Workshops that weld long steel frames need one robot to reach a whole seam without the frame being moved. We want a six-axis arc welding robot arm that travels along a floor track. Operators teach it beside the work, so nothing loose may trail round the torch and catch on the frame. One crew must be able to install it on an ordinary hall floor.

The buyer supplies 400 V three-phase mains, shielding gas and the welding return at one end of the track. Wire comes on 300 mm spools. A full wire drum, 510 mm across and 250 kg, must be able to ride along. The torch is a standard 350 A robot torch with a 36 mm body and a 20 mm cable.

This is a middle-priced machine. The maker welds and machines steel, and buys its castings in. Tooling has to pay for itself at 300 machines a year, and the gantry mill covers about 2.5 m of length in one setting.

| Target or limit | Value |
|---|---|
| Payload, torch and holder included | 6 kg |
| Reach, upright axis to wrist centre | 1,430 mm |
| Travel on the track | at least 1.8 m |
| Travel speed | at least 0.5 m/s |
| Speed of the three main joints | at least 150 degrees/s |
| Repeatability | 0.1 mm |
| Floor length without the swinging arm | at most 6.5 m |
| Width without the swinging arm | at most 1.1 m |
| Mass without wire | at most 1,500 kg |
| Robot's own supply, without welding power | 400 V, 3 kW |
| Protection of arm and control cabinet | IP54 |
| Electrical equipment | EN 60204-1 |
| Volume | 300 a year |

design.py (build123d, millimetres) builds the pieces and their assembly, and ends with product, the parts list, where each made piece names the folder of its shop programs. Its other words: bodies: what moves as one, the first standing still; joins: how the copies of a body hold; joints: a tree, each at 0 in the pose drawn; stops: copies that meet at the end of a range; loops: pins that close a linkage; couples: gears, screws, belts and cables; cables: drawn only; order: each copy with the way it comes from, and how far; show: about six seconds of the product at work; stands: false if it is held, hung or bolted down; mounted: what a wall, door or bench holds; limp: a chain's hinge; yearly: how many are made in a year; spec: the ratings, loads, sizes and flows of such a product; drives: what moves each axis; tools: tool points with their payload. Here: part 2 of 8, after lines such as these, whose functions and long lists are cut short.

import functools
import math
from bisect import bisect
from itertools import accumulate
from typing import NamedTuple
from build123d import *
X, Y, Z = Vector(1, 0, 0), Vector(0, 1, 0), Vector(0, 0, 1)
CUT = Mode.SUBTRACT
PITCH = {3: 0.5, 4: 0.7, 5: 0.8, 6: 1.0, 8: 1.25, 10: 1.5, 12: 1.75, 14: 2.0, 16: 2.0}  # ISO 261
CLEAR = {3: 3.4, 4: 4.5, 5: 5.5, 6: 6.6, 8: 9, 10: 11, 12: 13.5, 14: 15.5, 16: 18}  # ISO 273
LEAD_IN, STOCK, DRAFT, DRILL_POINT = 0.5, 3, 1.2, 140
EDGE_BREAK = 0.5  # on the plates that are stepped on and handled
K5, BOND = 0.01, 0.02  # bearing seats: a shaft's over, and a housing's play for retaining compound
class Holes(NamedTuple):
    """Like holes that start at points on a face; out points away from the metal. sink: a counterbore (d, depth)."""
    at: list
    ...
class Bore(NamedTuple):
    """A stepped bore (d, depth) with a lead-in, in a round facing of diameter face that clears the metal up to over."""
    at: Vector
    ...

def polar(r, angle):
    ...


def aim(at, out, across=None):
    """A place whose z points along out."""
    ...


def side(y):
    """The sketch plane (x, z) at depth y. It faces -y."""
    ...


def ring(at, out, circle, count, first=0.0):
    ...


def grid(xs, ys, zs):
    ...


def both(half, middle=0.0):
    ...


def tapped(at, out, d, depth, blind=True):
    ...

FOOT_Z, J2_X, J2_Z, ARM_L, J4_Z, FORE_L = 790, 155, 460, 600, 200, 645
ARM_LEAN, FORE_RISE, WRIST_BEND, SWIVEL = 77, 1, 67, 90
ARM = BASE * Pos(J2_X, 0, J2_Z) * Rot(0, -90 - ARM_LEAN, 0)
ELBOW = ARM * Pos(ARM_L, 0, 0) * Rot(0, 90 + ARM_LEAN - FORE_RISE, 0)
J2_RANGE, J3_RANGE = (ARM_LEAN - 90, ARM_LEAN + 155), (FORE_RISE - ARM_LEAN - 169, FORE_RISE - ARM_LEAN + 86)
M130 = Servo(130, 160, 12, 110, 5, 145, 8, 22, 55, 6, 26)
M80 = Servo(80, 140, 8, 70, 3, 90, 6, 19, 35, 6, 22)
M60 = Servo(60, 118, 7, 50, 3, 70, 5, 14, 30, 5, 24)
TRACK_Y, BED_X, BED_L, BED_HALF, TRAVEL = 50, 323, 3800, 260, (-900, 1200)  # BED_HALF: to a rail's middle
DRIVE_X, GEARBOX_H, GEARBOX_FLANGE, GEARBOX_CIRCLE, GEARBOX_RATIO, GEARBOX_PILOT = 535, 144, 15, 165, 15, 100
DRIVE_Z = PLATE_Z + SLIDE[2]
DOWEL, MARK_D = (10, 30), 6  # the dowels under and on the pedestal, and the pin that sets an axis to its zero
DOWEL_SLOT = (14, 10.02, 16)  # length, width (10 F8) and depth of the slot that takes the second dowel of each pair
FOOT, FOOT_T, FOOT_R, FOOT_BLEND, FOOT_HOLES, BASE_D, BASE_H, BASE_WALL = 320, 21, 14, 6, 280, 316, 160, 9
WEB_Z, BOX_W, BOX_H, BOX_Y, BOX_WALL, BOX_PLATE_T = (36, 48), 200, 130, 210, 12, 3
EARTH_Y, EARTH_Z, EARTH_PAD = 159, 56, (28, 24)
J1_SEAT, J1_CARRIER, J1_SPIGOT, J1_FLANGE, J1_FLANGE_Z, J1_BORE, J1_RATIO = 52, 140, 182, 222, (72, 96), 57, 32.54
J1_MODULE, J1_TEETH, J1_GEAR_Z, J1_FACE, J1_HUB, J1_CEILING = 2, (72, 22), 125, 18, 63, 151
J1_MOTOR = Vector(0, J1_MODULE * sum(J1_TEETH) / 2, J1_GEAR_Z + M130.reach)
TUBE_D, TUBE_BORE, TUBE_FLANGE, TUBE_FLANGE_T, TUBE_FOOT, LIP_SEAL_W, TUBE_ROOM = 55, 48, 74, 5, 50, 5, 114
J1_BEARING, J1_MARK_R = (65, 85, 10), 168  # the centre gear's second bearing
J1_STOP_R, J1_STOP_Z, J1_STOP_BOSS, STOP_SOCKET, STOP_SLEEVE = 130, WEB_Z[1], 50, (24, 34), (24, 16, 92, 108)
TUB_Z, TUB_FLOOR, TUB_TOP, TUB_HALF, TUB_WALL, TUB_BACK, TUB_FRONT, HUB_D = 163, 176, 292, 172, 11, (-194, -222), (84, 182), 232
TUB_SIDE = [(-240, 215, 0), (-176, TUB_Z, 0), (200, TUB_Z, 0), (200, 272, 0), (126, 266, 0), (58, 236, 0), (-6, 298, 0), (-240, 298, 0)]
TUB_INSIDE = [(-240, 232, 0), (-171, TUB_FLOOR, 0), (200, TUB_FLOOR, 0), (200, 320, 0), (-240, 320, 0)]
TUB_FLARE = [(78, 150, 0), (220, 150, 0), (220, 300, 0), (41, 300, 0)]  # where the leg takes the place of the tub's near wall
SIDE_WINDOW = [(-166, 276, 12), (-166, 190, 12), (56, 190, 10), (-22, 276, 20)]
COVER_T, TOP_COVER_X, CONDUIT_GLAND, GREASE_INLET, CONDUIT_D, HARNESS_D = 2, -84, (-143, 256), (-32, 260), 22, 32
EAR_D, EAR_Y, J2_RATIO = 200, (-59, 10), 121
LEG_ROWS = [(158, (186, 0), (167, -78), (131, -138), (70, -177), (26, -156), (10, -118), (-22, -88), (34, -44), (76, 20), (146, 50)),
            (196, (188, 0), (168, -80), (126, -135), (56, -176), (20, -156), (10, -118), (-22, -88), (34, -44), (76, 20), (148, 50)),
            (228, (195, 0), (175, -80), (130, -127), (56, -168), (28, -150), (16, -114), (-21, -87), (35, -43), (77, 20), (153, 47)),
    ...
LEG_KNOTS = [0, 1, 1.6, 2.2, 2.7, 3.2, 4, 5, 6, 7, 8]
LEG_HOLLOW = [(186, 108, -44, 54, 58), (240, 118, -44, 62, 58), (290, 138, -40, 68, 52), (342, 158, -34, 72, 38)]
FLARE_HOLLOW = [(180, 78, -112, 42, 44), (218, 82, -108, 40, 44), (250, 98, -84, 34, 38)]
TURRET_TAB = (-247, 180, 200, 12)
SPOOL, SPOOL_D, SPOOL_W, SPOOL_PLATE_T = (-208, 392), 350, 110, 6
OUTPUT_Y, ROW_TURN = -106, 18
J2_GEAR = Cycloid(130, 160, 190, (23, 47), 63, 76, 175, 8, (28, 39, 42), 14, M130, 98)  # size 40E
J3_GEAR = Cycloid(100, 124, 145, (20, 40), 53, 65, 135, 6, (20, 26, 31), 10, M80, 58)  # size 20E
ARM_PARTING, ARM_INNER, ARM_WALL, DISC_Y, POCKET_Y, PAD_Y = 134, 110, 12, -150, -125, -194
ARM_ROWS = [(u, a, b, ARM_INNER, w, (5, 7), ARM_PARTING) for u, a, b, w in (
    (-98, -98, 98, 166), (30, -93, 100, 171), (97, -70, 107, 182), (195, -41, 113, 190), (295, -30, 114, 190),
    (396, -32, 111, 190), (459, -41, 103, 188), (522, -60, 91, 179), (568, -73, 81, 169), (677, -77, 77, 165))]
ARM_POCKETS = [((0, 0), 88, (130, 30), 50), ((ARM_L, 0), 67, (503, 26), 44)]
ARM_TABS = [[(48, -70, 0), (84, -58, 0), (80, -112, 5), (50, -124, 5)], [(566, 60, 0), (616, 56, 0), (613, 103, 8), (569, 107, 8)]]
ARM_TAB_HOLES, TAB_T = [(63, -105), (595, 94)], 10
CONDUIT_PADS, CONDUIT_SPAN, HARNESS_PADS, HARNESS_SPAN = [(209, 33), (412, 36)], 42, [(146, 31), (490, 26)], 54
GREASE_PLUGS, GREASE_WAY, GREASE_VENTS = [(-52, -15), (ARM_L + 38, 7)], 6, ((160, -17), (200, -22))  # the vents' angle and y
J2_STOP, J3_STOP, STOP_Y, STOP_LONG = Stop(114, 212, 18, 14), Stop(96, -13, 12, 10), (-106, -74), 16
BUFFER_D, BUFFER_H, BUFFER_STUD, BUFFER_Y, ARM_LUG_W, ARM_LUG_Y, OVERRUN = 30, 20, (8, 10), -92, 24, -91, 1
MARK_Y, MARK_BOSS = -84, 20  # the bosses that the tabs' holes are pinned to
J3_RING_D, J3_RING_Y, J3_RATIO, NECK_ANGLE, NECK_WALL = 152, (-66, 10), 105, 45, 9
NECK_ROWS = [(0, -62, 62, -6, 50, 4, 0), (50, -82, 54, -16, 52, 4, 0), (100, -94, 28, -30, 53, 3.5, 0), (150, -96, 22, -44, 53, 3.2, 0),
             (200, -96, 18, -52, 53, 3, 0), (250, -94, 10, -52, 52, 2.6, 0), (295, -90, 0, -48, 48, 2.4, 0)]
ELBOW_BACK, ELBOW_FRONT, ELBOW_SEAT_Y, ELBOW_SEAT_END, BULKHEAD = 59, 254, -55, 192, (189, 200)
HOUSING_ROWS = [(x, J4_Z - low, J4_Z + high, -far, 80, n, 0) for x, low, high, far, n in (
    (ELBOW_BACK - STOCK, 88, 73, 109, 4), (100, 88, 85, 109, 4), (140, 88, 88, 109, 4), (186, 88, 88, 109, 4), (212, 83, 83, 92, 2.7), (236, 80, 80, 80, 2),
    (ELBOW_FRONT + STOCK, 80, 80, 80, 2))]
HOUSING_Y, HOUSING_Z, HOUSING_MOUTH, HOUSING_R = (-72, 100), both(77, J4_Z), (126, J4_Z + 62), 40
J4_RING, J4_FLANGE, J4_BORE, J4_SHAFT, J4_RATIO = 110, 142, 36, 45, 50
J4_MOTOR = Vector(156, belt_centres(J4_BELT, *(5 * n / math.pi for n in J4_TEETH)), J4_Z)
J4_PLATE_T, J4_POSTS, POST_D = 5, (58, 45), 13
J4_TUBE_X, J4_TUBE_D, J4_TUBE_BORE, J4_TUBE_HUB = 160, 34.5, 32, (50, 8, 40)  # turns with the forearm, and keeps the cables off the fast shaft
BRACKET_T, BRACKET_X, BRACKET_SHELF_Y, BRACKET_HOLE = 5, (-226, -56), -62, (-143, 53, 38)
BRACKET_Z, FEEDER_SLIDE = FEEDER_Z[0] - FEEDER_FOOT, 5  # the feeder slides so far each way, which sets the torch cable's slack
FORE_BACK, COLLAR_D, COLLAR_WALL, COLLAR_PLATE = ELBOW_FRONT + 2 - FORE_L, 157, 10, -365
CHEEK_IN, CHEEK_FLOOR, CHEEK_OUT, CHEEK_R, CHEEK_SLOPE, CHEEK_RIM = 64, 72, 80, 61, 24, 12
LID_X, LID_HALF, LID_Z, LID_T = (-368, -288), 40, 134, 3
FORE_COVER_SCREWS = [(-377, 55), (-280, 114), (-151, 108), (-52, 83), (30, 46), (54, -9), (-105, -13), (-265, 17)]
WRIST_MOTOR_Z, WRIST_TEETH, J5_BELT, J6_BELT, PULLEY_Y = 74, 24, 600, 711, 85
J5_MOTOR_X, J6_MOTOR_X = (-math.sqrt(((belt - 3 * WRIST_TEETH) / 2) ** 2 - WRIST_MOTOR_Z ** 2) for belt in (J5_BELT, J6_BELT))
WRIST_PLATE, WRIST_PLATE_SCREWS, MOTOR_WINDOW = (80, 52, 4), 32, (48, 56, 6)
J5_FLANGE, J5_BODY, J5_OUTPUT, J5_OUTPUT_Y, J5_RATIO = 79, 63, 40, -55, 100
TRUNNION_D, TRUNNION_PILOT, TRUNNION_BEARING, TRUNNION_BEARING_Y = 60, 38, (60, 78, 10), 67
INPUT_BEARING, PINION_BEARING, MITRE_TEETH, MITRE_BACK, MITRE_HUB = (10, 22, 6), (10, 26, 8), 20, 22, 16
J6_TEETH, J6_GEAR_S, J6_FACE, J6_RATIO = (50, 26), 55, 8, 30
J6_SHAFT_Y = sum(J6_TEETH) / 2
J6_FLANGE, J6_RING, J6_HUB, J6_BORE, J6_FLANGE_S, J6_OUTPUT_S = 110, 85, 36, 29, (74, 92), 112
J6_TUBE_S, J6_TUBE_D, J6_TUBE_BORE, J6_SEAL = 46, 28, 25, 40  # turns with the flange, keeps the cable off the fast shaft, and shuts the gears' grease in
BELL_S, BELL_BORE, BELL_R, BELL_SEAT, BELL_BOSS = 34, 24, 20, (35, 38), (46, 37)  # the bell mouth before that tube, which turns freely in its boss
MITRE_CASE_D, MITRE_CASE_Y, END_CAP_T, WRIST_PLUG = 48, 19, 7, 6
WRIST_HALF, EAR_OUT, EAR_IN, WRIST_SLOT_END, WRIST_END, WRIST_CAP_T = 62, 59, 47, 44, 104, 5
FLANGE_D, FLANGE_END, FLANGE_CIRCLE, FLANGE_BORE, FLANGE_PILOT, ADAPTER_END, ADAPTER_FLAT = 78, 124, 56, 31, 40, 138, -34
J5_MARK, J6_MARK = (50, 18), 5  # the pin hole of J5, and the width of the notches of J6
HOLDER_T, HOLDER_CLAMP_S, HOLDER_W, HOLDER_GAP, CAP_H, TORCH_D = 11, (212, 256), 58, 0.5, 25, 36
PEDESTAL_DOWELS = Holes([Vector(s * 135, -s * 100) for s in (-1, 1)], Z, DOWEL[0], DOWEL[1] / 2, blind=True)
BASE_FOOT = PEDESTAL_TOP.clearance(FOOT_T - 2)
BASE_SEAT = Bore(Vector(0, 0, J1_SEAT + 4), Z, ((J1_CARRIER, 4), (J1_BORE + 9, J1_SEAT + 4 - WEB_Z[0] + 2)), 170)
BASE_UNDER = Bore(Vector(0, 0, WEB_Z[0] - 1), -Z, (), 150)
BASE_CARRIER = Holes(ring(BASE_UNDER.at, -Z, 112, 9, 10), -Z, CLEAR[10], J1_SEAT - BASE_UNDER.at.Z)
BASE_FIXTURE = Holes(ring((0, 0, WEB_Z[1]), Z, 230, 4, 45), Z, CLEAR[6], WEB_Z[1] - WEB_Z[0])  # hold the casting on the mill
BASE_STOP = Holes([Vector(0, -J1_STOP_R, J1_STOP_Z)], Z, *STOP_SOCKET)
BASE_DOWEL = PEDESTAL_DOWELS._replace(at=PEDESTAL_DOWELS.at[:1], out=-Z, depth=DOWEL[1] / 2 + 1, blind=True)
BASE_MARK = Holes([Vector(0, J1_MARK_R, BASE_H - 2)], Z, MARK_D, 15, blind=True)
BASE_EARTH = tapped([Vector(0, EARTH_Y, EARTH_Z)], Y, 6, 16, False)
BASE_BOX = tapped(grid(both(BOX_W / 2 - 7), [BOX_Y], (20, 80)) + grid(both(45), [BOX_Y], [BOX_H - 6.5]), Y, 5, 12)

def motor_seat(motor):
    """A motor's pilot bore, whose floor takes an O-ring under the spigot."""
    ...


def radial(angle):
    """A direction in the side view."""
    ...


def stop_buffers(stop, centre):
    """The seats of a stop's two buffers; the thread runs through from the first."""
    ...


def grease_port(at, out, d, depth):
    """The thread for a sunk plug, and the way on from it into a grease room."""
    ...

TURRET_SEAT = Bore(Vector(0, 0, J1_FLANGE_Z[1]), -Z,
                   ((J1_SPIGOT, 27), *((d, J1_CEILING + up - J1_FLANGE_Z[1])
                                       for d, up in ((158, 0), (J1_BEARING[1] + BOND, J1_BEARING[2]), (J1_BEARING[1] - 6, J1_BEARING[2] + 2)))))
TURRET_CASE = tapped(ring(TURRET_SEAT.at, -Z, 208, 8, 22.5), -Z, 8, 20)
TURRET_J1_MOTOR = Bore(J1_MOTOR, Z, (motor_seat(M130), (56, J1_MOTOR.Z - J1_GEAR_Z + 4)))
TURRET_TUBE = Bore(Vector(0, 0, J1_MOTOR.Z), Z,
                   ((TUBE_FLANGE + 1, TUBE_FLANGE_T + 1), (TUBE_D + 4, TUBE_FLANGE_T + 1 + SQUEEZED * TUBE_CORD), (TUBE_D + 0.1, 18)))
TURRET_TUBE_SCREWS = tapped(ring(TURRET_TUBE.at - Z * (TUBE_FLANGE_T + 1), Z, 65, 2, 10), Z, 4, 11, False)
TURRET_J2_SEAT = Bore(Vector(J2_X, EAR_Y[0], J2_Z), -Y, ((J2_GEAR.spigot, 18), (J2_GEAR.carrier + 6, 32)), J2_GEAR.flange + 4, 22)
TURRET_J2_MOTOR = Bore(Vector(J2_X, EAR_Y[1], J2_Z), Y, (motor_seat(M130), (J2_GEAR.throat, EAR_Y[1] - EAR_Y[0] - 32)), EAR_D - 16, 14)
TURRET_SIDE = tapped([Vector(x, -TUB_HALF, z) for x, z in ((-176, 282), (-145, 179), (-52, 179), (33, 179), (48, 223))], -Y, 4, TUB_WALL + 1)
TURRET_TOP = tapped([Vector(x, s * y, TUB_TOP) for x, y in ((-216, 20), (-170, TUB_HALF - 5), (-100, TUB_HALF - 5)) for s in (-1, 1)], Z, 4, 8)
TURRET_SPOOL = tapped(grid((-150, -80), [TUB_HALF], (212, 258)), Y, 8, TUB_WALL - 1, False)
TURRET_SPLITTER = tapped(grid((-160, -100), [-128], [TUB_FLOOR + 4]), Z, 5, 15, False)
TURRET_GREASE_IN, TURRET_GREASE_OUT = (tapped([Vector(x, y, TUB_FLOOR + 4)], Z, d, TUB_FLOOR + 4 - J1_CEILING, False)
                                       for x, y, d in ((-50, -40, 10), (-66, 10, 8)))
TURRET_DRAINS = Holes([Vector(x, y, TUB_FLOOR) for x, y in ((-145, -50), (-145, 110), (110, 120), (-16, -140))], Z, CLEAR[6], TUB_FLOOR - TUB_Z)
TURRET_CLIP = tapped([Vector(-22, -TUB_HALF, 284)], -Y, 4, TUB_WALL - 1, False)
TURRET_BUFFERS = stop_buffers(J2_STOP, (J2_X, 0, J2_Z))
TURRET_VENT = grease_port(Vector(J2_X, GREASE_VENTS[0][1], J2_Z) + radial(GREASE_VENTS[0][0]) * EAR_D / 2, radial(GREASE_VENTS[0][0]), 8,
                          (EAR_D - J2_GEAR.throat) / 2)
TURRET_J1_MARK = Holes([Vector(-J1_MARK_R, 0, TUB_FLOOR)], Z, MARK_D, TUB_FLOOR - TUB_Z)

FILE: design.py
TURRET_J2_MARK = Holes([Vector(J2_X + ARM_TAB_HOLES[0][0], MARK_Y, J2_Z + ARM_TAB_HOLES[0][1])], -Y, MARK_D, 12, blind=True)  # with the lower arm level
SPOOL_SCREWS = Holes([Vector(x, TUB_HALF, z) for x, z in ((-246, 373), (-201, 329), (-215, 430))], -Y, CLEAR[8], SPOOL_PLATE_T)


def motor_holes(motor, place, depth, blind=True):
    """Threads for a motor whose shaft points along the z of place."""
    return tapped(ring((0, 0, 0), Z, motor.circle, 4 if motor.frame > 40 else 2, 45), -Z, motor.screw, depth, blind).moved(place)


def output_holes(gear):
    """The two rows of three in a cycloidal reducer's carrier, with its output face at z = 0."""
    step, outer, middle = gear.rows
    at = [Vector(x, s * y) for s in (-1, 1) for x, y in ((-step, outer), (0, middle), (step, outer))]
    return tapped([p.rotate(Axis.Z, -ROW_TURN) for p in at], -Z, gear.row_screw, 26)


def case_holes(gear):
    return Holes(ring((0, 0, gear.flange_at[0]), Z, gear.circle, 16, 11.25), -Z, CLEAR[gear.case_screw], gear.flange_at[1] - gear.flange_at[0])


J1_MOTOR_AT, TRACK_MOTOR_AT = aim(J1_MOTOR, -Z, -X), aim((DRIVE_X, TRACK_Y, DRIVE_Z + GEARBOX_H), -Z, Y - X)
J2_MOTOR_AT, J3_MOTOR_AT = aim(TURRET_J2_MOTOR.at, -Y, -Z), aim((0, J3_RING_Y[1], 0), -Y, Z)
J4_MOTOR_AT = aim(J4_MOTOR, X, Z)
J5_MOTOR_AT, J6_MOTOR_AT = aim((J5_MOTOR_X, -CHEEK_FLOOR, WRIST_MOTOR_Z), -Y, Z), aim((J6_MOTOR_X, CHEEK_FLOOR, WRIST_MOTOR_Z), Y, Z)
J2_CASE_AT, J3_CASE_AT = aim((J2_X, OUTPUT_Y, J2_Z), Y), aim((0, OUTPUT_Y, 0), Y)
CARRIERS_AT = [aim((u, OUTPUT_Y, 0), Y) for u in (0, ARM_L)]
TURRET_J1_SCREWS = [tapped([p for p in motor_holes(M130, J1_MOTOR_AT, 0).at if (p.Y < J1_MOTOR.Y) == over_gears], Z, M130.screw, 16, over_gears)
                    for over_gears in (True, False)]
TURRET_J2_SCREWS = motor_holes(M130, J2_MOTOR_AT, 18)
TURRET_J2_CASE = case_holes(J2_GEAR).moved(J2_CASE_AT).tapping(8, 19)

ARM_SEATS = [Bore(Vector(u, OUTPUT_Y + 4, 0), Y, ((gear.carrier, 4),), gear.carrier + 22) for u, gear in ((0, J2_GEAR), (ARM_L, J3_GEAR))]
ARM_DISCS = [Bore(Vector(u, DISC_Y, v), -Y, (), 2 * r - 8) for (u, v), r, _, _ in ARM_POCKETS]
ARM_OUTPUTS = [output_holes(gear).moved(at).clearance(OUTPUT_Y - DISC_Y) for gear, at in zip((J2_GEAR, J3_GEAR), CARRIERS_AT)]
ARM_GREASE = tapped([Vector(u, DISC_Y, v) for u, v in GREASE_PLUGS], -Y, 8, OUTPUT_Y - DISC_Y, False)
ARM_CONDUIT = tapped([Vector(u, PAD_Y, z) for u, v in CONDUIT_PADS for z in both(CONDUIT_SPAN / 2, v)], -Y, 5, 8)
ARM_HARNESS = tapped([Vector(u, POCKET_Y - 3, z) for u, v in HARNESS_PADS for z in both(HARNESS_SPAN / 2, v)], -Y, 5, 10)
ARM_MARKS = Holes([Vector(u, -ARM_PARTING - TAB_T / 2, v) for u, v in ARM_TAB_HOLES], -Y, MARK_D, ARM_LUG_Y + ARM_PARTING + TAB_T / 2)

ELBOW_J3_SEAT = Bore(Vector(0, J3_RING_Y[0], 0), -Y, ((J3_GEAR.spigot, 15), (J3_GEAR.carrier + 6, 28)), J3_RING_D + 6)
ELBOW_J3_MOTOR = Bore(Vector(0, J3_RING_Y[1], 0), Y, (motor_seat(M80), (J3_GEAR.throat, J3_RING_Y[1] - J3_RING_Y[0] - 28)), J3_RING_D + 6, 20)
ELBOW_J3_CASE, ELBOW_J3_SCREWS = case_holes(J3_GEAR).moved(J3_CASE_AT).tapping(6, 17), motor_holes(M80, J3_MOTOR_AT, 14)
ELBOW_BRACKET = tapped([Vector(polar(64, a)[0], J3_RING_Y[1], polar(64, a)[1]) for a in (112, 146, 180, 214)], Y, 6, 14)
ELBOW_J4_SEAT = Bore(Vector(ELBOW_FRONT, 0, J4_Z), X,
                     ((J4_FLANGE + 4, 33), (J4_RING + 10, ELBOW_FRONT - BULKHEAD[1] - 4), (J4_RING, ELBOW_FRONT - BULKHEAD[1]),
                      (84, ELBOW_FRONT - BULKHEAD[0])))
ELBOW_BULKHEAD = Bore(Vector(BULKHEAD[0], 0, J4_Z), -X, (), 112)
ELBOW_J4_RING = Holes(ring((BULKHEAD[1], 0, J4_Z), X, 98, 8, 22.5), X, CLEAR[5], BULKHEAD[1] - BULKHEAD[0])
ELBOW_POSTS = tapped(grid([J4_MOTOR.X + J4_PLATE_T], [J4_POSTS[0]], both(J4_POSTS[1], J4_Z)), -X, 5, 14)
ELBOW_REAR = tapped(grid([ELBOW_BACK], (-20, 45), (J4_Z - 82, J4_Z + 67)), -X, 4, 10)
ELBOW_COVER_RIM_SCREWS = tapped([Vector(x, ELBOW_SEAT_Y, J4_Z + z) for x, z in ((114, 75), (156, 78), (156, -78))], -Y, 4, 10)
ELBOW_COVER_NECK_SCREWS = tapped(grid([214], [-76], both(20, J4_Z)), -Y, 4, 10)
ELBOW_BUFFERS = stop_buffers(J3_STOP, (0, 0, 0))
ELBOW_VENT = grease_port(Y * GREASE_VENTS[1][1] + radial(GREASE_VENTS[1][0]) * J3_RING_D / 2, radial(GREASE_VENTS[1][0]), 8, (J3_RING_D - J3_GEAR.throat) / 2)
ELBOW_MARK = Holes([Vector(ARM_TAB_HOLES[1][0], MARK_Y, ARM_TAB_HOLES[1][1])], -Y, MARK_D, 12, blind=True).moved(ELBOW.inverse() * ARM)
ELBOW_SHAFT_ROOM = Bore(Vector(J4_MOTOR.X + M60.reach + 5, J4_MOTOR.Y, J4_Z), -X, (), 20, 6)
J4_PLATE_MOTOR = motor_holes(M60, J4_MOTOR_AT, J4_PLATE_T, False)
REAR_GLANDS, REAR_WELDING, REAR_HOLE, GROMMET_BORE = [(-36, 236), (2, 246), (8, 142), (38, 142), (34, 246)], (-30, 152), 50, 40
FEEDER_SCREWS = Holes(grid((-200, -82), (-48, -16), [BRACKET_Z - BRACKET_T]), -Z, CLEAR[6], BRACKET_T)

FORE_SEAT = Bore(Vector(FORE_BACK, 0, 0), -X, ((J4_FLANGE, 4), (J4_TUBE_HUB[0] + BOND, 4 + J4_TUBE_HUB[1]), (J4_TUBE_HUB[2] + 0.2, COLLAR_PLATE - FORE_BACK)))
FORE_J4 = tapped(ring(FORE_SEAT.at + X * 4, -X, 131, 12, 15), -X, 5, 12)
FORE_GUARD = tapped(grid([FORE_BACK + 4], both(31), [0]), -X, 4, COLLAR_PLATE - FORE_BACK - 4, False)
FORE_COVERS = [tapped([Vector(x, s * CHEEK_OUT, z) for x, z in FORE_COVER_SCREWS], Y * s, 4, 10) for s in (-1, 1)]
FORE_PLATES = [tapped(grid(both(WRIST_PLATE_SCREWS, x), [s * CHEEK_FLOOR], [WRIST_MOTOR_Z]), Y * s, 4, CHEEK_FLOOR - CHEEK_IN, False)
               for s, x in ((-1, J5_MOTOR_X), (1, J6_MOTOR_X))]
FORE_J5_SEAT = Bore(Vector(0, -CHEEK_FLOOR, 0), -Y, ((J5_BODY, CHEEK_FLOOR - CHEEK_IN),))
FORE_J5 = tapped(ring(FORE_J5_SEAT.at, -Y, 71, 6), -Y, 4, CHEEK_FLOOR - CHEEK_IN, False)
FORE_BEARING = Bore(Vector(0, CHEEK_OUT, 0), Y,
                    ((TRUNNION_BEARING[1] + BOND, CHEEK_OUT - TRUNNION_BEARING_Y + 0.5), (TRUNNION_BEARING[1] - 5, CHEEK_OUT - CHEEK_IN)))
FORE_LID = tapped(grid((LID_X[0] + 8, LID_X[1] - 8), both(LID_HALF - 7), [LID_Z]), Z, 4, 9)
FORE_MARK = Holes([Vector(J5_MARK[0], -CHEEK_OUT, J5_MARK[1])], -Y, 4, CHEEK_OUT - CHEEK_IN)  # under the near cover, for the wrist straight

WRIST_J5_SEAT = Bore(Vector(0, -EAR_OUT, 0), -Y, ((J5_OUTPUT, EAR_OUT + J5_OUTPUT_Y),), 84)
WRIST_J5 = Holes(ring((0, J5_OUTPUT_Y, 0), Y, 27, 6), -Y, CLEAR[5], -J5_OUTPUT_Y - EAR_IN - 2)
WRIST_J5_SPOT = Bore(Vector(0, -EAR_IN - 2, 0), Y, (), TRUNNION_PILOT - 1)
WRIST_TRUNNION_SEAT = Bore(Vector(0, EAR_OUT, 0), Y, ((TRUNNION_PILOT, EAR_OUT - MITRE_CASE_Y),), 84)
WRIST_TRUNNION = tapped(ring(WRIST_TRUNNION_SEAT.at, Y, 49, 4, 45), Y, 4, 8)
WRIST_MARK = Holes([Vector(J5_MARK[0], -WRIST_HALF, J5_MARK[1])], -Y, FORE_MARK.d, 10, blind=True)
WRIST_SPARE = tapped([Vector(88, -54, -46)], -Y, 4, 8)
# Two plugged ports into the room of the spur gears, and two into the mitre case
WRIST_PORTS = [*(grease_port(Vector(J6_GEAR_S + 10, s * WRIST_HALF, -s * 8), Y * s, WRIST_PLUG, depth) for s, depth in ((-1, 25), (1, 14))),
               *(grease_port(Vector(0, EAR_IN + 5, s * 41), Z * s, WRIST_PLUG, 23) for s in (-1, 1))]
J6_SEAL_S = J6_GEAR_S - 3 - LIP_SEAL_W
WRIST_J6_SEAT = Bore(Vector(WRIST_END, 0, 0), X,
                     tuple((d, WRIST_END - s) for d, s in ((J6_FLANGE, J6_FLANGE_S[0]), (J6_RING - 5, J6_GEAR_S - 3), (J6_SEAL, J6_SEAL_S),
                                                         (BELL_SEAT[1], WRIST_SLOT_END), (BELL_SEAT[0], BELL_BOSS[1] - 1))))
PINION_BEARINGS_S, INPUT_BEARINGS_Y, TRUNNION_END = (MITRE_BACK, 45), (J6_SHAFT_Y + MITRE_BACK, 73), 79
WRIST_PINION_SEAT = Bore(Vector(WRIST_END, J6_SHAFT_Y, 0), X,
                         ((J6_TEETH[1] + 4, WRIST_END - J6_GEAR_S + 2), (PINION_BEARING[1] + BOND, WRIST_END - PINION_BEARINGS_S[0]), (23, WRIST_END - 8)))
WRIST_J6 = tapped([p for p in ring((J6_FLANGE_S[0], 0, 0), X, 100, 8) if p.Y < 49], X, 4, 10)
WRIST_CAP = tapped([Vector(WRIST_END, s * y, z) for y, z in ((38, -50), (34, 56)) for s in (-1, 1)], X, 4, 9)
J6_OUTPUT = tapped(ring((J6_OUTPUT_S, 0, 0), X, FLANGE_CIRCLE, 6, 30), X, 4, 11)
FLANGE_TOOL = tapped(ring((FLANGE_END, 0, 0), X, FLANGE_CIRCLE, 6), X, 4, FLANGE_END - J6_OUTPUT_S, False)
DOWEL_L, FLANGE_DOWEL = 10, Holes(ring((FLANGE_END, 0, 0), X, 66, 1, 75), X, 4, 5, blind=True)
ADAPTER_HOLDER = tapped(grid([(FLANGE_END + ADAPTER_END) / 2], (*both(5.5), *both(24)), [ADAPTER_FLAT]), -Z, 5, 11)
ADAPTER_DOWELS = Holes(grid([FLANGE_END + 6], both(15), [ADAPTER_FLAT]), -Z, 4, DOWEL_L / 2, blind=True)
TORCH_KEY_L, TORCH_KEY = 14, Holes([Vector(HOLDER_CLAMP_S[0] + 16, 0, -TORCH_D / 2)], Z, 6, 10, blind=True)  # sets the torch in length and turn
HOLDER_CAP = tapped(grid(both(12, sum(HOLDER_CLAMP_S) / 2), both(HOLDER_W / 2 - 5.5), [-HOLDER_GAP]), Z, 4, 12)


# ---- Features that many pieces share

def corner_edges(corners):
    """Lines and arcs round a polygon of (x, y, corner radius)."""
    points, turns = [Vector(c[0], c[1]) for c in corners], []
    for k, (p, c) in enumerate(zip(points, corners)):
        a, b = (points[k - 1] - p).normalized(), (points[(k + 1) % len(points)] - p).normalized()
        half = math.radians(a.get_angle(b)) / 2
        leg = c[2] / math.tan(half)
        turns.append((p + a * leg, p + (a + b).normalized() * (c[2] / math.sin(half) - c[2]), p + b * leg) if c[2] else (p, p, p))
    for (a, m, b), following in zip(turns, turns[1:] + turns[:1]):
        if (a - b).length > 1e-6:
            yield Edge.make_three_point_arc(a, m, b)
        if (following[0] - b).length > 1e-6:
            yield Edge.make_line(b, following[0])


def upright(wire):
    face = Face(wire)
    return face if face.normal_at().Z > 0 else -face


def outline(corners):
    return upright(Wire(list(corner_edges(corners))))


def grown(face, by):
    return upright(face.outer_wire().offset_2d(by))


def oblong(xs, ys, r=0.0):
    return [(xs[0], ys[0], r), (xs[1], ys[0], r), (xs[1], ys[1], r), (xs[0], ys[1], r)]


def teardrop(a, ra, b, rb):
    """Two circles and the tangents between them."""
    a, b = Vector(a), Vector(b)
    along, lean = (b - a).normalized(), math.degrees(math.acos((ra - rb) / (b - a).length))
    left, right = along.rotate(Axis.Z, lean), along.rotate(Axis.Z, -lean)
    return upright(Wire([Edge.make_three_point_arc(a + left * ra, a - along * ra, a + right * ra), Edge.make_line(a + right * ra, b + right * rb),
                         Edge.make_three_point_arc(b + right * rb, b + along * rb, b + left * rb), Edge.make_line(b + left * rb, a + left * ra)]))


def folded(path, t):
    """The section of a sheet of thickness t along a centre line with bends of inner radius 1.5 t."""
    path = [Vector(p) for p in path]
    lefts = [Z.cross((b - a).normalized()) for a, b in zip(path, path[1:])]
    sides = []
    for s in (1, -1):
        middle = [(p + (a + b) * (s * t / 2 / (1 + a.dot(b))), 2 * t - s * math.copysign(t / 2, a.cross(b).Z)) for p, a, b in zip(path[1:], lefts, lefts[1:])]
        sides.append([(p.X, p.Y, r) for p, r in ((path[0] + lefts[0] * (s * t / 2), 0), *middle, (path[-1] + lefts[-1] * (s * t / 2), 0))])
    return outline(sides[0] + sides[1][::-1])


def spun(profile):
    """A solid about z from (radius, z) points."""
    points = [p for p, q in zip(profile, [*profile[1:], profile[0]]) if math.dist(p, q) > 1e-6]
    return Solid.revolve(Face(Wire.make_polygon([(r, 0, z) for r, z in points])), 360, Axis.Z)


def stepped(steps, lead=0.0, inside=False):
    """(radius, z) points along steps of (diameter, from, to), with their outstanding corners chamfered."""
    sign, points = -1 if inside else 1, []
    for k, (d, a, b) in enumerate(steps):
        first = lead if k == 0 or sign * (d - steps[k - 1][0]) > 2 * lead else 0
        last = lead if k == len(steps) - 1 or sign * (d - steps[k + 1][0]) > 2 * lead else 0
        points += [(d / 2 - sign * first, a), (d / 2, a + first)] if first else [(d / 2, a)]
        points += [(d / 2, b - last), (d / 2 - sign * last, b)] if last else [(d / 2, b)]
    return points


class Turned(BasePartObject):
    """A round body from steps of (diameter, from, to) along the z of at; bore is one diameter, or steps too."""

    def __init__(self, *steps, bore=0, lead=0.0, at=Location(), mode=Mode.ADD):
        ends = steps[0][1], steps[-1][2]
        inner = stepped(bore if isinstance(bore, tuple) else ((bore, *ends),), lead if bore else 0, True)
        super().__init__(at * spun(stepped(steps, lead) + inner[::-1]), mode=mode)


class Block(BasePartObject):
    """A box between two values on each axis, with its edges along z rounded."""

    def __init__(self, xs, ys, zs, r=0.0, mode=Mode.ADD):
        super().__init__(Solid.extrude(Pos(0, 0, zs[0]) * outline(oblong(xs, ys, r)), Z * (zs[1] - zs[0])), mode=mode)


def drill(*groups):
    """Cuts holes. Threads stand at their major diameter, and a blind one has three pitches of core hole under it."""
    for h in groups:
        r, core, deep = h.d / 2, (h.d - PITCH[h.d]) / 2 if h.tap else h.d / 2, h.depth + (3 * PITCH[h.d] if h.tap else 0)
        foot = [(r, -h.depth), (core, -h.depth), (core, -deep), (0, -deep - core / math.tan(math.radians(DRILL_POINT / 2)))] if h.blind else [(r, -h.depth - 1),
                                                                                                                                              (0, -h.depth - 1)]
        mouth = [(h.sink[0] / 2, 0.5), (h.sink[0] / 2, -h.sink[1]), (r, -h.sink[1])] if h.sink else [(r, 0.5)]
        tool = spun([(0, 0.5), *mouth, *foot])
        add([aim(p, h.out) * tool for p in h.at], mode=CUT)


def bore(*seats):
    for b in seats:
        profile, top = [(0, b.over), (b.face / 2, b.over), (b.face / 2, 0)] if b.face else [(0, b.over), (b.steps[0][0] / 2 + LEAD_IN, b.over)], 0
        for d, depth in b.steps:
            profile += [(d / 2, -top)] if top else [(d / 2 + LEAD_IN, 0), (d / 2, -LEAD_IN)]
            profile, top = profile + [(d / 2, -depth)], depth
        add(aim(b.at, b.out) * spun([*profile, (0, -top)]), mode=CUT)


def break_edges(out=Z):
    """Chamfers the edges of the face that lies farthest out."""
    chamfer(faces().sort_by(Axis((0, 0, 0), out))[-1].edges(), EDGE_BREAK)


def spot(holes, d, over=STOCK + 1):
    """A spot face round each hole."""
    return [Bore(p, holes.out, (), d, over) for p in holes.at]


def boss(at, out, d, height, slope=2 * DRAFT):
    """A drafted round boss whose top, of diameter d, lies at at."""
    return aim(at, out) * spun([(0, 0), (d / 2, 0), (d / 2 + height * math.tan(math.radians(slope)), -height), (0, -height)])


def hub(at, d, ys):
    """The two drafted halves of a joint's barrel about (x, z), of diameter d at the parting, with stock on its faces."""
    return [boss(Vector(at[0], end, at[1]) + out * STOCK, out, d - 2 * (abs(end) + STOCK) * math.tan(math.radians(DRAFT)), abs(end) + STOCK, DRAFT)
            for end, out in zip(ys, (-Y, Y))]


def drafted(face, near, far, parting=0.0):
    """A side outline (x, z) drawn out to y = near and y = far, leaning in from the parting."""
    halves = [Solid.extrude_taper(side(parting) * face, -Y * (parting - near), DRAFT), Solid.extrude_taper(-(side(parting) * face), Y * (far - parting), DRAFT)]
    return halves[0].fuse(halves[1])


def spur(module, teeth, backlash):
    """Involute teeth of 20 degrees, the first one on +x."""
    pitch = module * teeth / 2
    base, root, tip = pitch * math.cos(math.radians(20)), pitch - 1.25 * module, pitch + module
    roll = lambda r: math.degrees(math.tan(a := math.acos(min(base / r, 1))) - a)
    half = lambda r: 90 / teeth - math.degrees(backlash / 2 / pitch) + roll(pitch) - roll(r)
    low, edges = max(base, root + 0.3 * module), []
    flank = [(root, half(low) + math.degrees(0.25 * module / root)), *((r, half(r)) for r in (low, (low + tip) / 2, tip))]
    for k in range(teeth):
        a, b = ([polar(r, 360 * k / teeth + s * angle) for r, angle in flank] for s in (-1, 1))
        edges += [Edge.make_line(a[0], a[1]), Edge.make_three_point_arc(*a[1:]), Edge.make_line(a[3], b[3]), Edge.make_three_point_arc(*b[:0:-1]),
                  Edge.make_line(b[1], b[0]), Edge.make_line(b[0], polar(root, 360 * (k + 1) / teeth - flank[0][1]))]
    return upright(Wire(edges))


def section(x, y0, y1, z0, z1, n, mid, slope, side):
    """The outline across X at x: y0 to y1 wide at height mid, z0 to z1 high. n: 2 an ellipse, 3 full, 6 nearly square; (above, below) if they differ. Both halves lean in from mid by slope, the draft."""
    y, half, edges = (y0 + y1) / 2, (y1 - y0) / 2, []
    for high, power in zip((z1 - mid, z0 - mid), n if isinstance(n, tuple) else (n, n)):
        if abs(high) < 1e-6:
            edges.append(Edge.make_line((x, y1, mid), (x, y0, mid)))
            continue
        lean = min(slope * abs(high), 0.6 * half)
        turns = [k * math.pi / 400 for k in range(401)]
        rise = [abs(math.sin(t)) ** (2 / power) if 0 < k < 400 else 0 for k, t in enumerate(turns)]
        fine = [Vector(x, y + (half - lean * r) * math.copysign(abs(math.cos(t)) ** (2 / power), math.cos(t)), mid + high * r) for t, r in zip(turns, rise)]
        run = [0, *accumulate((b - a).length for a, b in zip(fine, fine[1:]))]
        spots = [(bisect(run, s := run[-1] * k / 12) - 1, s) for k in range(1, 12)]
        points = [fine[0], *(fine[i] + (fine[i + 1] - fine[i]) * ((s - run[i]) / (run[i + 1] - run[i])) for i, s in spots), fine[-1]]
        ways = [Vector(0, -lean, way * high).normalized() * (run[-1] / 12) for way in (1, -1)]
        edges.append(Edge.make_spline(points, ways, parameters=list(range(13)), scale=False))
    return Wire([edges[side < 0], Edge.make_line((x, y0, mid), (x, y1, mid))] if side else edges)


def rounded(s, depth, how):
    """Rows that close the end s over depth: a "dome", a barrel about "y" or "z" (which narrows at its tip, for draft), or "flat" with an edge of that radius."""
    x, y0, y1, z0, z1, n, mid = s
    y, out = (y0 + y1) / 2, []
    for f in (0.12, 0.2, 0.3, 0.4, 0.5, 0.6, 0.7, 0.8, 0.87, 0.93, 0.97, 0.99, 1):
        fy, fz = {"dome": (f, f), "y": (1, f), "z": (f, 1 - (1 - f) ** 4 * 1.3), "flat": (1, 1)}[how]
        edge = abs(depth) * (1 - f) * (how == "flat")
        out.append((x + depth * (1 - math.sqrt(1 - f * f)), y + (y0 - y) * fy + edge, y + (y1 - y) * fy - edge, mid + (z0 - mid) * fz + edge,
                    mid + (z1 - mid) * fz - edge, n, mid))
    return out


def even(rows):
    """Rows at even steps, on curves that pass through the given ones and never overshoot them: a loft through uneven sections bulges."""
    flat = [(*r[:5], *(r[5] if isinstance(r[5], tuple) else (r[5], r[5])), r[6]) for r in rows]
    steps = [math.hypot(b[0] - a[0], max(abs(v - u) for u, v in zip(a[1:5], b[1:5]))) for a, b in zip(flat, flat[1:])]
    rates = [[(v - u) / h for u, v in zip(a, b)] for a, b, h in zip(flat, flat[1:], steps)]
    slopes = [rates[0], *([2 * p * q / (p + q) if p * q > 0 else 0 for p, q in zip(a, b)] for a, b in zip(rates, rates[1:])), rates[-1]]
    out, count = [], min(max(round(sum(steps) / 15), 20), 40)
    for i in range(count):
        s, k = i * sum(steps) / (count - 1), 0
        while k < len(steps) - 1 and s > steps[k]:
            s, k = s - steps[k], k + 1
        t, h = s / steps[k], steps[k]
        r = [(1 + 2 * t) * (1 - t) ** 2 * a + t * (1 - t) ** 2 * h * p + t * t * (3 - 2 * t) * b + t * t * (t - 1) * h * q
             for a, b, p, q in zip(flat[k], flat[k + 1], slopes[k], slopes[k + 1])]
        out.append((*r[:5], (r[5], r[6]), r[7]))
    return out


def laid(rows, wall, start, end, past):
    rows = [(*r[:5], r[5] if len(r) > 5 else 2.5, r[6] if len(r) > 6 else (r[3] + r[4]) / 2) for r in rows]
    if wall:
        slope = lambda k, i: (rows[min(k + 1, len(rows) - 1)][i] - rows[max(k - 1, 0)][i]) / (rows[min(k + 1, len(rows) - 1)][0] - rows[max(k - 1, 0)][0])
        rows = [(r[0], *(r[i] + wall * math.hypot(1, slope(k, i)) * (1 if i % 2 else -1) for i in range(1, 5)), *r[5:]) for k, r in enumerate(rows)]
    for way, how in ((1, start), (-1, end)):
        first, rest = (rows[0], rows[1:]) if way > 0 else (rows[-1], rows[-2::-1])
        first = (first[0] + way * (wall if how else -past * bool(wall)), *first[1:])
        rows = ((rounded(first, way * max(how[0] - wall, 1), how[1]) if how else [first]) + rest)[::way]
    return even(rows)


def body(rows, wall=0.0, start=None, end=None, side=0, past=1.0, draft=1.5, at=Plane.XY):
    """A smooth solid along X through rows (x, y0, y1, z0, z1, n, mid); n and mid may be left off; mid = z0 (a flat bottom) is for solid bodies with square or dome ends only.
    start, end: (depth, "dome", "y", "z" or "flat") closes that end inside the first or last x, round or with an edge radius, and the next row lies further in than depth; None cuts it square and leaves it open.
    With wall: the room inside, which runs past an open end. side: 1 or -1 gives only what lies above or below mid; a room then reaches 1 past it, so that a half shell is the one less the other. at: where X, Y and Z lie."""
    rows = [(*r[:6], r[6] - side * bool(wall)) for r in laid(rows, wall, start, end, past)]
    near = [(rows[max(k - 1, 0)], rows[min(k + 1, len(rows) - 1)]) for k in range(len(rows))]
    steep = [min(math.hypot(1, max(abs(b[1] - a[1]), abs(b[2] - a[2])) / (b[0] - a[0])), 4) for a, b in near]
    return Solid.make_loft([at * section(*r, math.tan(math.radians(draft)) * s, side) for r, s in zip(rows, steep)])


# ---- The castings of the arm: skin and rooms as poured, then what is machined

ALONG_X, ALONG_Y = aim((0, 0, 0), X), aim((0, 0, 0), Y)


def stop_block(stop, centre):
    """A stop as poured: its foot on the joint's barrel, and the block with stock on its flanks."""
    at, (top, ledge), (inner, outer) = Pos(centre) * Rot(0, 0, stop.angle), STOP_Y, both(STOP_LONG + 1.5, stop.r)
    return [drafted(at * outline(oblong((inner, outer), both(stop.half + 2 * STOCK - 1), 2)), top, 2),
            drafted(at * outline(oblong((inner, outer), both(stop.half + 16), 4)), ledge - 2, 2),
            drafted(at * outline(oblong((inner - 22, inner + 8), both(stop.half + 15))), ledge + 20, 2)]


def stop_flanks(stop, centre):
    """Cuts the flanks that the buffers stand on."""
    for s in (-1, 1):
        flank = oblong(both(STOP_LONG + 2, stop.r), sorted((s * stop.half, s * (stop.half + 20))))
        extrude(side(STOP_Y[1]) * Pos(centre) * Rot(0, 0, stop.angle) * outline(flank), STOP_Y[1] - STOP_Y[0] + 1, mode=CUT)

def mark_boss(hole, centre, foot):
    """The boss round a zero pin's hole, with a web toward the joint's barrel."""
    at = Vector(hole.at[0].X, hole.at[0].Z)
    web = teardrop(at, MARK_BOSS / 2 + 2, at + (Vector(centre) - at).normalized() * 24, MARK_BOSS / 2 + 4)
    return [boss(hole.at[0], -Y, MARK_BOSS, foot - MARK_Y + 2, DRAFT), drafted(web, foot, 2)]


def drum_radius(z):
    return BASE_D / 2 - 3 + (BASE_H - z) * math.tan(math.radians(DRAFT))


@functools.cache
def base_skin():
    with BuildPart() as base:
        with BuildSketch(Plane.XY.offset(-STOCK)):
            RectangleRounded(FOOT + 1, FOOT + 1, FOOT_R)
        extrude(amount=2 * FOOT_T, taper=DRAFT)
        with BuildPart(mode=CUT):  # leaves the foot its blend into the drum
            with BuildSketch(Plane.XZ):
                add(outline([(drum_radius(FOOT_T), FOOT_T, FOOT_BLEND), (FOOT, FOOT_T, 0), (FOOT, BASE_H, 0), (drum_radius(BASE_H), BASE_H, 0)]))
            revolve(axis=Axis.Z)
        add(boss((0, 0, BASE_H), Z, 2 * drum_radius(BASE_H), BASE_H - 1, DRAFT))
        with BuildSketch(Plane.XY.offset(-STOCK)):  # connector box
            add(outline(oblong(both(BOX_W / 2 + 2), (60, BOX_Y + 2 * STOCK), 4)))
        extrude(amount=BOX_H + STOCK, taper=DRAFT)
        add(boss((0, 0, WEB_Z[1]), -Z, BASE_D - 2 * BASE_WALL - 11, BASE_H - WEB_Z[1] + 1, DRAFT), mode=CUT)
        add(boss(BASE_SEAT.at + Z * STOCK, Z, BASE_SEAT.face - 8, 14))
        add(boss(BASE_MARK.at[0], Z, MARK_BOSS + 12, BASE_H - BOX_H))
    return base.part


@functools.cache
def base_room():
    with BuildPart() as room:
        Turned((BASE_D - 2 * BASE_WALL - 4, -20, WEB_Z[0]))
        Turned((BASE_UNDER.face - 8, BASE_UNDER.at.Z - STOCK, WEB_Z[0]), mode=CUT)
        Turned((J1_STOP_BOSS, J1_STOP_Z - STOP_SOCKET[1], WEB_Z[0]), at=Pos(0, -J1_STOP_R), mode=CUT)
        Block(both(BOX_W / 2 - BOX_WALL - 1), (100, BOX_Y + 30), (-20, WEB_Z[0]))
        with BuildPart() as box:
            Block(both(BOX_W / 2 - BOX_WALL - 1), (100, BOX_Y + 30), (WEB_Z[0], BOX_H - BOX_WALL - 1))
            Turned((BASE_D, 0, BOX_H), mode=CUT)
            Block(both(EARTH_PAD[0] / 2), (100, EARTH_Y + STOCK), (WEB_Z[0], EARTH_Z + EARTH_PAD[1] / 2), mode=CUT)
    return room.part


def dowel_slot(dowels):
    """The slot over the second of two dowels; it points at the first."""
    first, second = dowels.at
    with BuildSketch(aim(second, Z, second - first)) as slot:
        SlotOverall(*DOWEL_SLOT[:2])
    return slot.sketch.face()


def make_base():
    with BuildPart() as base:
        add(base_skin())
        add(base_room(), mode=CUT)
        split(bisect_by=Plane.XY, keep=Keep.TOP)
        split(bisect_by=side(BOX_Y), keep=Keep.TOP)
        Block(both(EARTH_PAD[0]), (EARTH_Y, EARTH_Y + 10), (0, EARTH_Z + EARTH_PAD[1]), mode=CUT)
        bore(BASE_SEAT, BASE_UNDER, *spot(BASE_FOOT, 32))
        drill(BASE_FOOT, BASE_CARRIER, BASE_FIXTURE, BASE_STOP, BASE_BOX, BASE_EARTH, BASE_DOWEL, BASE_MARK)
        extrude(dowel_slot(PEDESTAL_DOWELS), DOWEL_SLOT[2], mode=CUT)
    return base.part


def tub_plan(inset=0.0, stock=0.0):
    """The turret seen from above: flat sides, an arched back and a round front."""
    (back, stern), (front, bow), half = TUB_BACK, TUB_FRONT, TUB_HALF + stock - inset
    with BuildSketch() as plan:
        with BuildLine():
            ThreePointArc((back + inset, half), (stern + inset, 0), (back + inset, -half))
            Line((back + inset, -half), (front - inset / 2, -half))
            ThreePointArc((front - inset / 2, -half), (bow - inset, 0), (front - inset / 2, half))
            Line((front - inset / 2, half), (back + inset, half))
        make_face()
        fillet(plan.vertices(), 10)
    return plan.face()


def turret_leg():
    ways = [Vector(-6, -70), Vector(6, -50)]
    sections = [Wire([Edge.make_spline([(x, y, z) for x, y in (*points, points[0])], ways, parameters=LEG_KNOTS, scale=False)]) for z, *points in LEG_ROWS]
    with BuildPart() as leg:
        add(Solid.make_loft(sections))
        add(drafted(outline(oblong(both(2 * J2_X), (TUB_Z, J2_Z + EAR_D))), -TUB_HALF - STOCK, TUB_HALF), mode=Mode.INTERSECT)
    return leg.part


@functools.cache
def turret_skin():
    with BuildPart() as turret:
        extrude(Pos(0, 0, TUB_Z - 1) * tub_plan(stock=STOCK), TUB_TOP)
        add(drafted(outline(TUB_SIDE), -TUB_HALF - 10, TUB_HALF + 10), mode=Mode.INTERSECT)
        with BuildPart(mode=CUT):
            extrude(Pos(0, 0, TUB_Z) * tub_plan(TUB_WALL - 1), TUB_TOP)
            extrude(side(TUB_HALF) * outline(TUB_INSIDE), 2 * TUB_HALF, mode=Mode.INTERSECT)
        extrude(side(-TUB_WALL) * outline(TUB_FLARE), TUB_HALF, taper=-DRAFT, mode=CUT)
        Turned((HUB_D, TURRET_SEAT.at.Z - STOCK, TUB_FLOOR - 1))
        Turned((76, J1_GEAR_Z - 14, TUB_FLOOR - 1), at=Pos(0, J1_MOTOR.Y))
        add(drafted(outline(oblong((TURRET_TAB[0], TUB_BACK[1] + 5), TURRET_TAB[1:3], 3)), -TURRET_TAB[3], TURRET_TAB[3]))
        add(drafted(outline(oblong((-J1_STOP_R - 10, 4 - HUB_D / 2), (TURRET_SEAT.at.Z - STOCK, TUB_Z + 6))), -8, 8))  # J1 stop lug
        add(drafted(outline(oblong((-J1_STOP_R - 9, 10 - HUB_D / 2), (STOP_SLEEVE[3] + 3, TUB_Z + 6))), -24, 24))  # its shoulders, which pass over the pin
        Block(both(M130.frame / 2), (J1_MOTOR.Y - M130.frame / 2, TUB_HALF - TUB_WALL - 1), (TUB_FLOOR - 1, J1_MOTOR.Z + STOCK), 10)
        Turned((TUBE_FLANGE + 14, TUB_FLOOR - 1, J1_MOTOR.Z))
        add([boss(p + Z * STOCK, Z, 14, 9) for p in TURRET_SPLITTER.at])
        add([boss(p + Z * STOCK, Z, 18, 9) for p in TURRET_GREASE_IN.at + TURRET_GREASE_OUT.at])
        add(hub((J2_X, J2_Z), EAR_D, EAR_Y))
        add(turret_leg())
        with BuildPart():
            add(stop_block(J2_STOP, (J2_X, J2_Z)))
            Turned((TUBE_ROOM, TUB_TOP, J2_Z), mode=CUT)
        add(boss(TURRET_J2_MARK.at[0], -Y, MARK_BOSS, 36))
    return turret.part


@functools.cache
def turret_rooms():
    """The hollow of the leg with its window, the side window, the gear chamber and the J2 bore."""
    with BuildPart() as leg:
        for rows in (LEG_HOLLOW, FLARE_HOLLOW):
            for z, x, y, a, b in rows:
                with BuildSketch(Plane.XY.offset(z)), Locations((x, y)):
                    Ellipse(a, b)
            loft()
        Block((J2_X - 62, J2_X + 75), (-29, 1), (LEG_HOLLOW[-1][0] - 12, J2_Z - 77), 14)
        Turned((50, -20, 80), at=Pos(LEG_HOLLOW[1][1], 0, LEG_HOLLOW[1][0] - 14) * ALONG_Y)
    with BuildPart() as window:
        extrude(side(TUB_WALL + 6 - TUB_HALF) * outline(SIDE_WINDOW), 50)
    with BuildPart() as chamber:
        Turned((J1_SPIGOT - 2 * STOCK, 60, TURRET_SEAT.at.Z + TURRET_SEAT.steps[0][1] - STOCK),
               (TURRET_SEAT.steps[1][0] - 2 * STOCK, TURRET_SEAT.at.Z + TURRET_SEAT.steps[0][1] - STOCK, J1_CEILING - STOCK),
               (TUBE_D - 2 * STOCK, J1_CEILING - STOCK, J1_CEILING + J1_BEARING[2]))
    with BuildPart() as ear:
        Turned((J2_GEAR.carrier, EAR_Y[0] - 30, EAR_Y[0] + 29), (J2_GEAR.throat - 2 * STOCK, EAR_Y[0] + 29, EAR_Y[1] + 30), at=Pos(J2_X, 0, J2_Z) * ALONG_Y)
    return leg.part, window.part, chamber.part, ear.part


def j1_motor_pad():
    return outline(oblong(both(M130.frame / 2 + 0.5), (J1_MOTOR.Y - M130.frame / 2 - 0.5, TUB_HALF - TUB_WALL - 0.5), 10.5))


def make_turret():
    with BuildPart() as turret:
        add(turret_skin())
        add(turret_rooms(), mode=CUT)
        split(bisect_by=Plane.XY.offset(TURRET_SEAT.at.Z), keep=Keep.TOP)
        split(bisect_by=side(-TUB_HALF), keep=Keep.BOTTOM)
        split(bisect_by=side(TUB_HALF), keep=Keep.TOP)
        Block((TUB_BACK[1] - 10, TOP_COVER_X + 40), both(TUB_HALF + 10), (TUB_TOP, TUB_TOP + 10), mode=CUT)
        for s in (-1, 1):
            Block((TOP_COVER_X, 20), sorted((s * (TUB_HALF - 25), s * (TUB_HALF + 10))), (TUB_TOP, TUB_TOP + 10), mode=CUT)
        extrude(Pos(0, 0, J1_MOTOR.Z) * j1_motor_pad(), STOCK + 1, mode=CUT)
        bore(TURRET_SEAT, TURRET_J1_MOTOR, TURRET_TUBE, TURRET_J2_SEAT, TURRET_J2_MOTOR)
        stop_flanks(J2_STOP, (J2_X, J2_Z))
        bore(*spot(TURRET_SPLITTER, 20), *spot(TURRET_GREASE_IN, 20), *spot(TURRET_GREASE_OUT, 20))
        drill(TURRET_CASE, *TURRET_J1_SCREWS, TURRET_TUBE_SCREWS, TURRET_J2_CASE, TURRET_J2_SCREWS, TURRET_SIDE, TURRET_TOP, TURRET_SPOOL, TURRET_SPLITTER,
              TURRET_DRAINS, TURRET_CLIP, TURRET_BUFFERS[0], TURRET_GREASE_IN, TURRET_GREASE_OUT, *TURRET_VENT, TURRET_J1_MARK, TURRET_J2_MARK)
    return turret.part


def arm_lug(stop, u, turn, s):
    """The lug that meets the buffer on flank s of a stop, which has come round to the angle turn on the lower arm."""
    face, back, inner, outer = stop.half + BUFFER_H, stop.half + BUFFER_H + ARM_LUG_W, stop.r - BUFFER_D / 2, stop.r + stop.reach
    corners = [(inner, s * face, 2), (outer, s * face, 2), (outer - 15, s * back, 5), (inner - 18, s * back, 3)]
    return Pos(u, 0) * Rot(0, 0, turn + s * OVERRUN - 90 - ARM_LEAN) * outline(corners)


@functools.cache
def lower_arm_skin():
    with BuildPart() as arm:
        add(body(ARM_ROWS, start=(ARM_ROWS[0][2], "z"), end=(ARM_ROWS[-1][2], "z"), at=side(0)))
        add([boss(seat.at + Y * STOCK, Y, seat.face - 8, 24) for seat in ARM_SEATS])
        add([drafted(outline(tab), -ARM_PARTING - TAB_T / 2, -ARM_INNER - 2, -ARM_PARTING) for tab in ARM_TABS])
        for u, v in CONDUIT_PADS:
            extrude(side(PAD_Y + 12) * outline(oblong(both(12, u), both(CONDUIT_SPAN / 2 + 10, v), 5)), 12 + STOCK, taper=2 * DRAFT)
        lugs = [*(arm_lug(J2_STOP, 0, J2_STOP.angle + end, s) for s, end in zip((-1, 1), J2_RANGE)),
                *(arm_lug(J3_STOP, ARM_L, J3_STOP.angle + FORE_RISE - end, s) for s, end in zip((1, -1), J3_RANGE))]
        add([drafted(lug, 2 - ARM_PARTING - TAB_T / 2, ARM_LUG_Y, -ARM_PARTING) for lug in lugs])
    return arm.part


@functools.cache
def lower_arm_room():
    """The two pockets and the cable tunnel between them."""
    with BuildPart() as room:
        for a, ra, b, rb in ARM_POCKETS:
            extrude(side(DISC_Y + 3) * teardrop(a, ra, b, rb), 70)
            with BuildSketch(side(POCKET_Y)):
                add(teardrop(a, ra, b, rb))
                with Locations(Pos(a) * Rot(0, 0, math.degrees(math.atan2(b[1] - a[1], b[0] - a[0])))):
                    Circle(ra - 2, mode=CUT)
                    Rectangle(1.3 * ra, 3 * ra, mode=CUT)
                    Rectangle(2 * ra, 3 * ra, align=(Align.MAX, Align.CENTER), mode=CUT)
            extrude(amount=POCKET_Y - DISC_Y)
        add(body([(158, -52, 111, ARM_INNER, 188, (5, 7), ARM_PARTING), *ARM_ROWS[3:7], (480, -46, 100, ARM_INNER, 186, (5, 7), ARM_PARTING)], ARM_WALL, past=0,
                 at=side(0)))
        add([boss(disc.at - Y * STOCK, -Y, disc.face - 6, 8) for disc in ARM_DISCS], mode=CUT)
        add([boss(p - Y * STOCK, -Y, 14, 14) for p in ARM_HARNESS.at], mode=CUT)
    return room.part


def make_lower_arm():
    with BuildPart() as arm:
        add(lower_arm_skin())
        add(lower_arm_room(), mode=CUT)
        split(bisect_by=side(PAD_Y), keep=Keep.BOTTOM)
        bore(*ARM_SEATS, *ARM_DISCS, *spot(ARM_HARNESS, 16))
        drill(*ARM_OUTPUTS, ARM_GREASE, ARM_CONDUIT, ARM_HARNESS, ARM_MARKS)
    return arm.part


NECK = Plane((0, 0, 0), x_dir=(polar(1, NECK_ANGLE)[0], 0, polar(1, NECK_ANGLE)[1]), z_dir=-Y)


@functools.cache
def elbow_skin():
    with BuildPart() as elbow:
        add(body(NECK_ROWS, at=NECK))
        split(bisect_by=Plane.YZ.offset(ELBOW_FRONT + 1), keep=Keep.BOTTOM)
        add(body(HOUSING_ROWS, at=side(0)))
        add(hub((0, 0), J3_RING_D, J3_RING_Y))
        add(stop_block(J3_STOP, (0, 0)))
        add(mark_boss(ELBOW_MARK, (0, 0), J3_RING_Y[0] + 6))
    return elbow.part


@functools.cache
def elbow_rooms():
    """The J4 housing with its bore and the hollow of the neck, and the J3 bore."""
    with BuildPart() as housing:
        extrude(Plane.YZ.offset(ELBOW_BACK - 30) * outline(oblong(HOUSING_Y, (HOUSING_Z[0], HOUSING_MOUTH[1]), HOUSING_R)), HOUSING_MOUTH[0] - ELBOW_BACK + 30)
        extrude(Plane.YZ.offset(HOUSING_MOUTH[0]) * outline(oblong(HOUSING_Y, HOUSING_Z, HOUSING_R)), BULKHEAD[0] - HOUSING_MOUTH[0] - 2)
        add([boss(p - X * STOCK, -X, POST_D, 40) for p in ELBOW_POSTS.at], mode=CUT)
        Turned((ELBOW_BULKHEAD.face - 6, BULKHEAD[0] - STOCK, BULKHEAD[0]), at=Pos(0, 0, J4_Z) * ALONG_X, mode=CUT)
        Turned((84 - 2 * STOCK, BULKHEAD[0] - 10, BULKHEAD[1] + 8), (J4_RING + 4, BULKHEAD[1] + 8, ELBOW_FRONT - 30),
               (J4_FLANGE - 2, ELBOW_FRONT - 30, ELBOW_FRONT + 30), at=Pos(0, 0, J4_Z) * ALONG_X)
        add(body([(72, -88, 43, -22, 52, 3.8, 0), *NECK_ROWS[2:4], (196, -96, 18, -51, 53, 3, 0)], NECK_WALL, past=0, at=NECK))
    with BuildPart() as ring_bore:
        Turned((J3_GEAR.carrier, J3_RING_Y[0] - 30, J3_RING_Y[0] + 25), (J3_GEAR.throat - 2 * STOCK, J3_RING_Y[0] + 25, J3_RING_Y[1] + 30), at=ALONG_Y)
    return housing.part, ring_bore.part
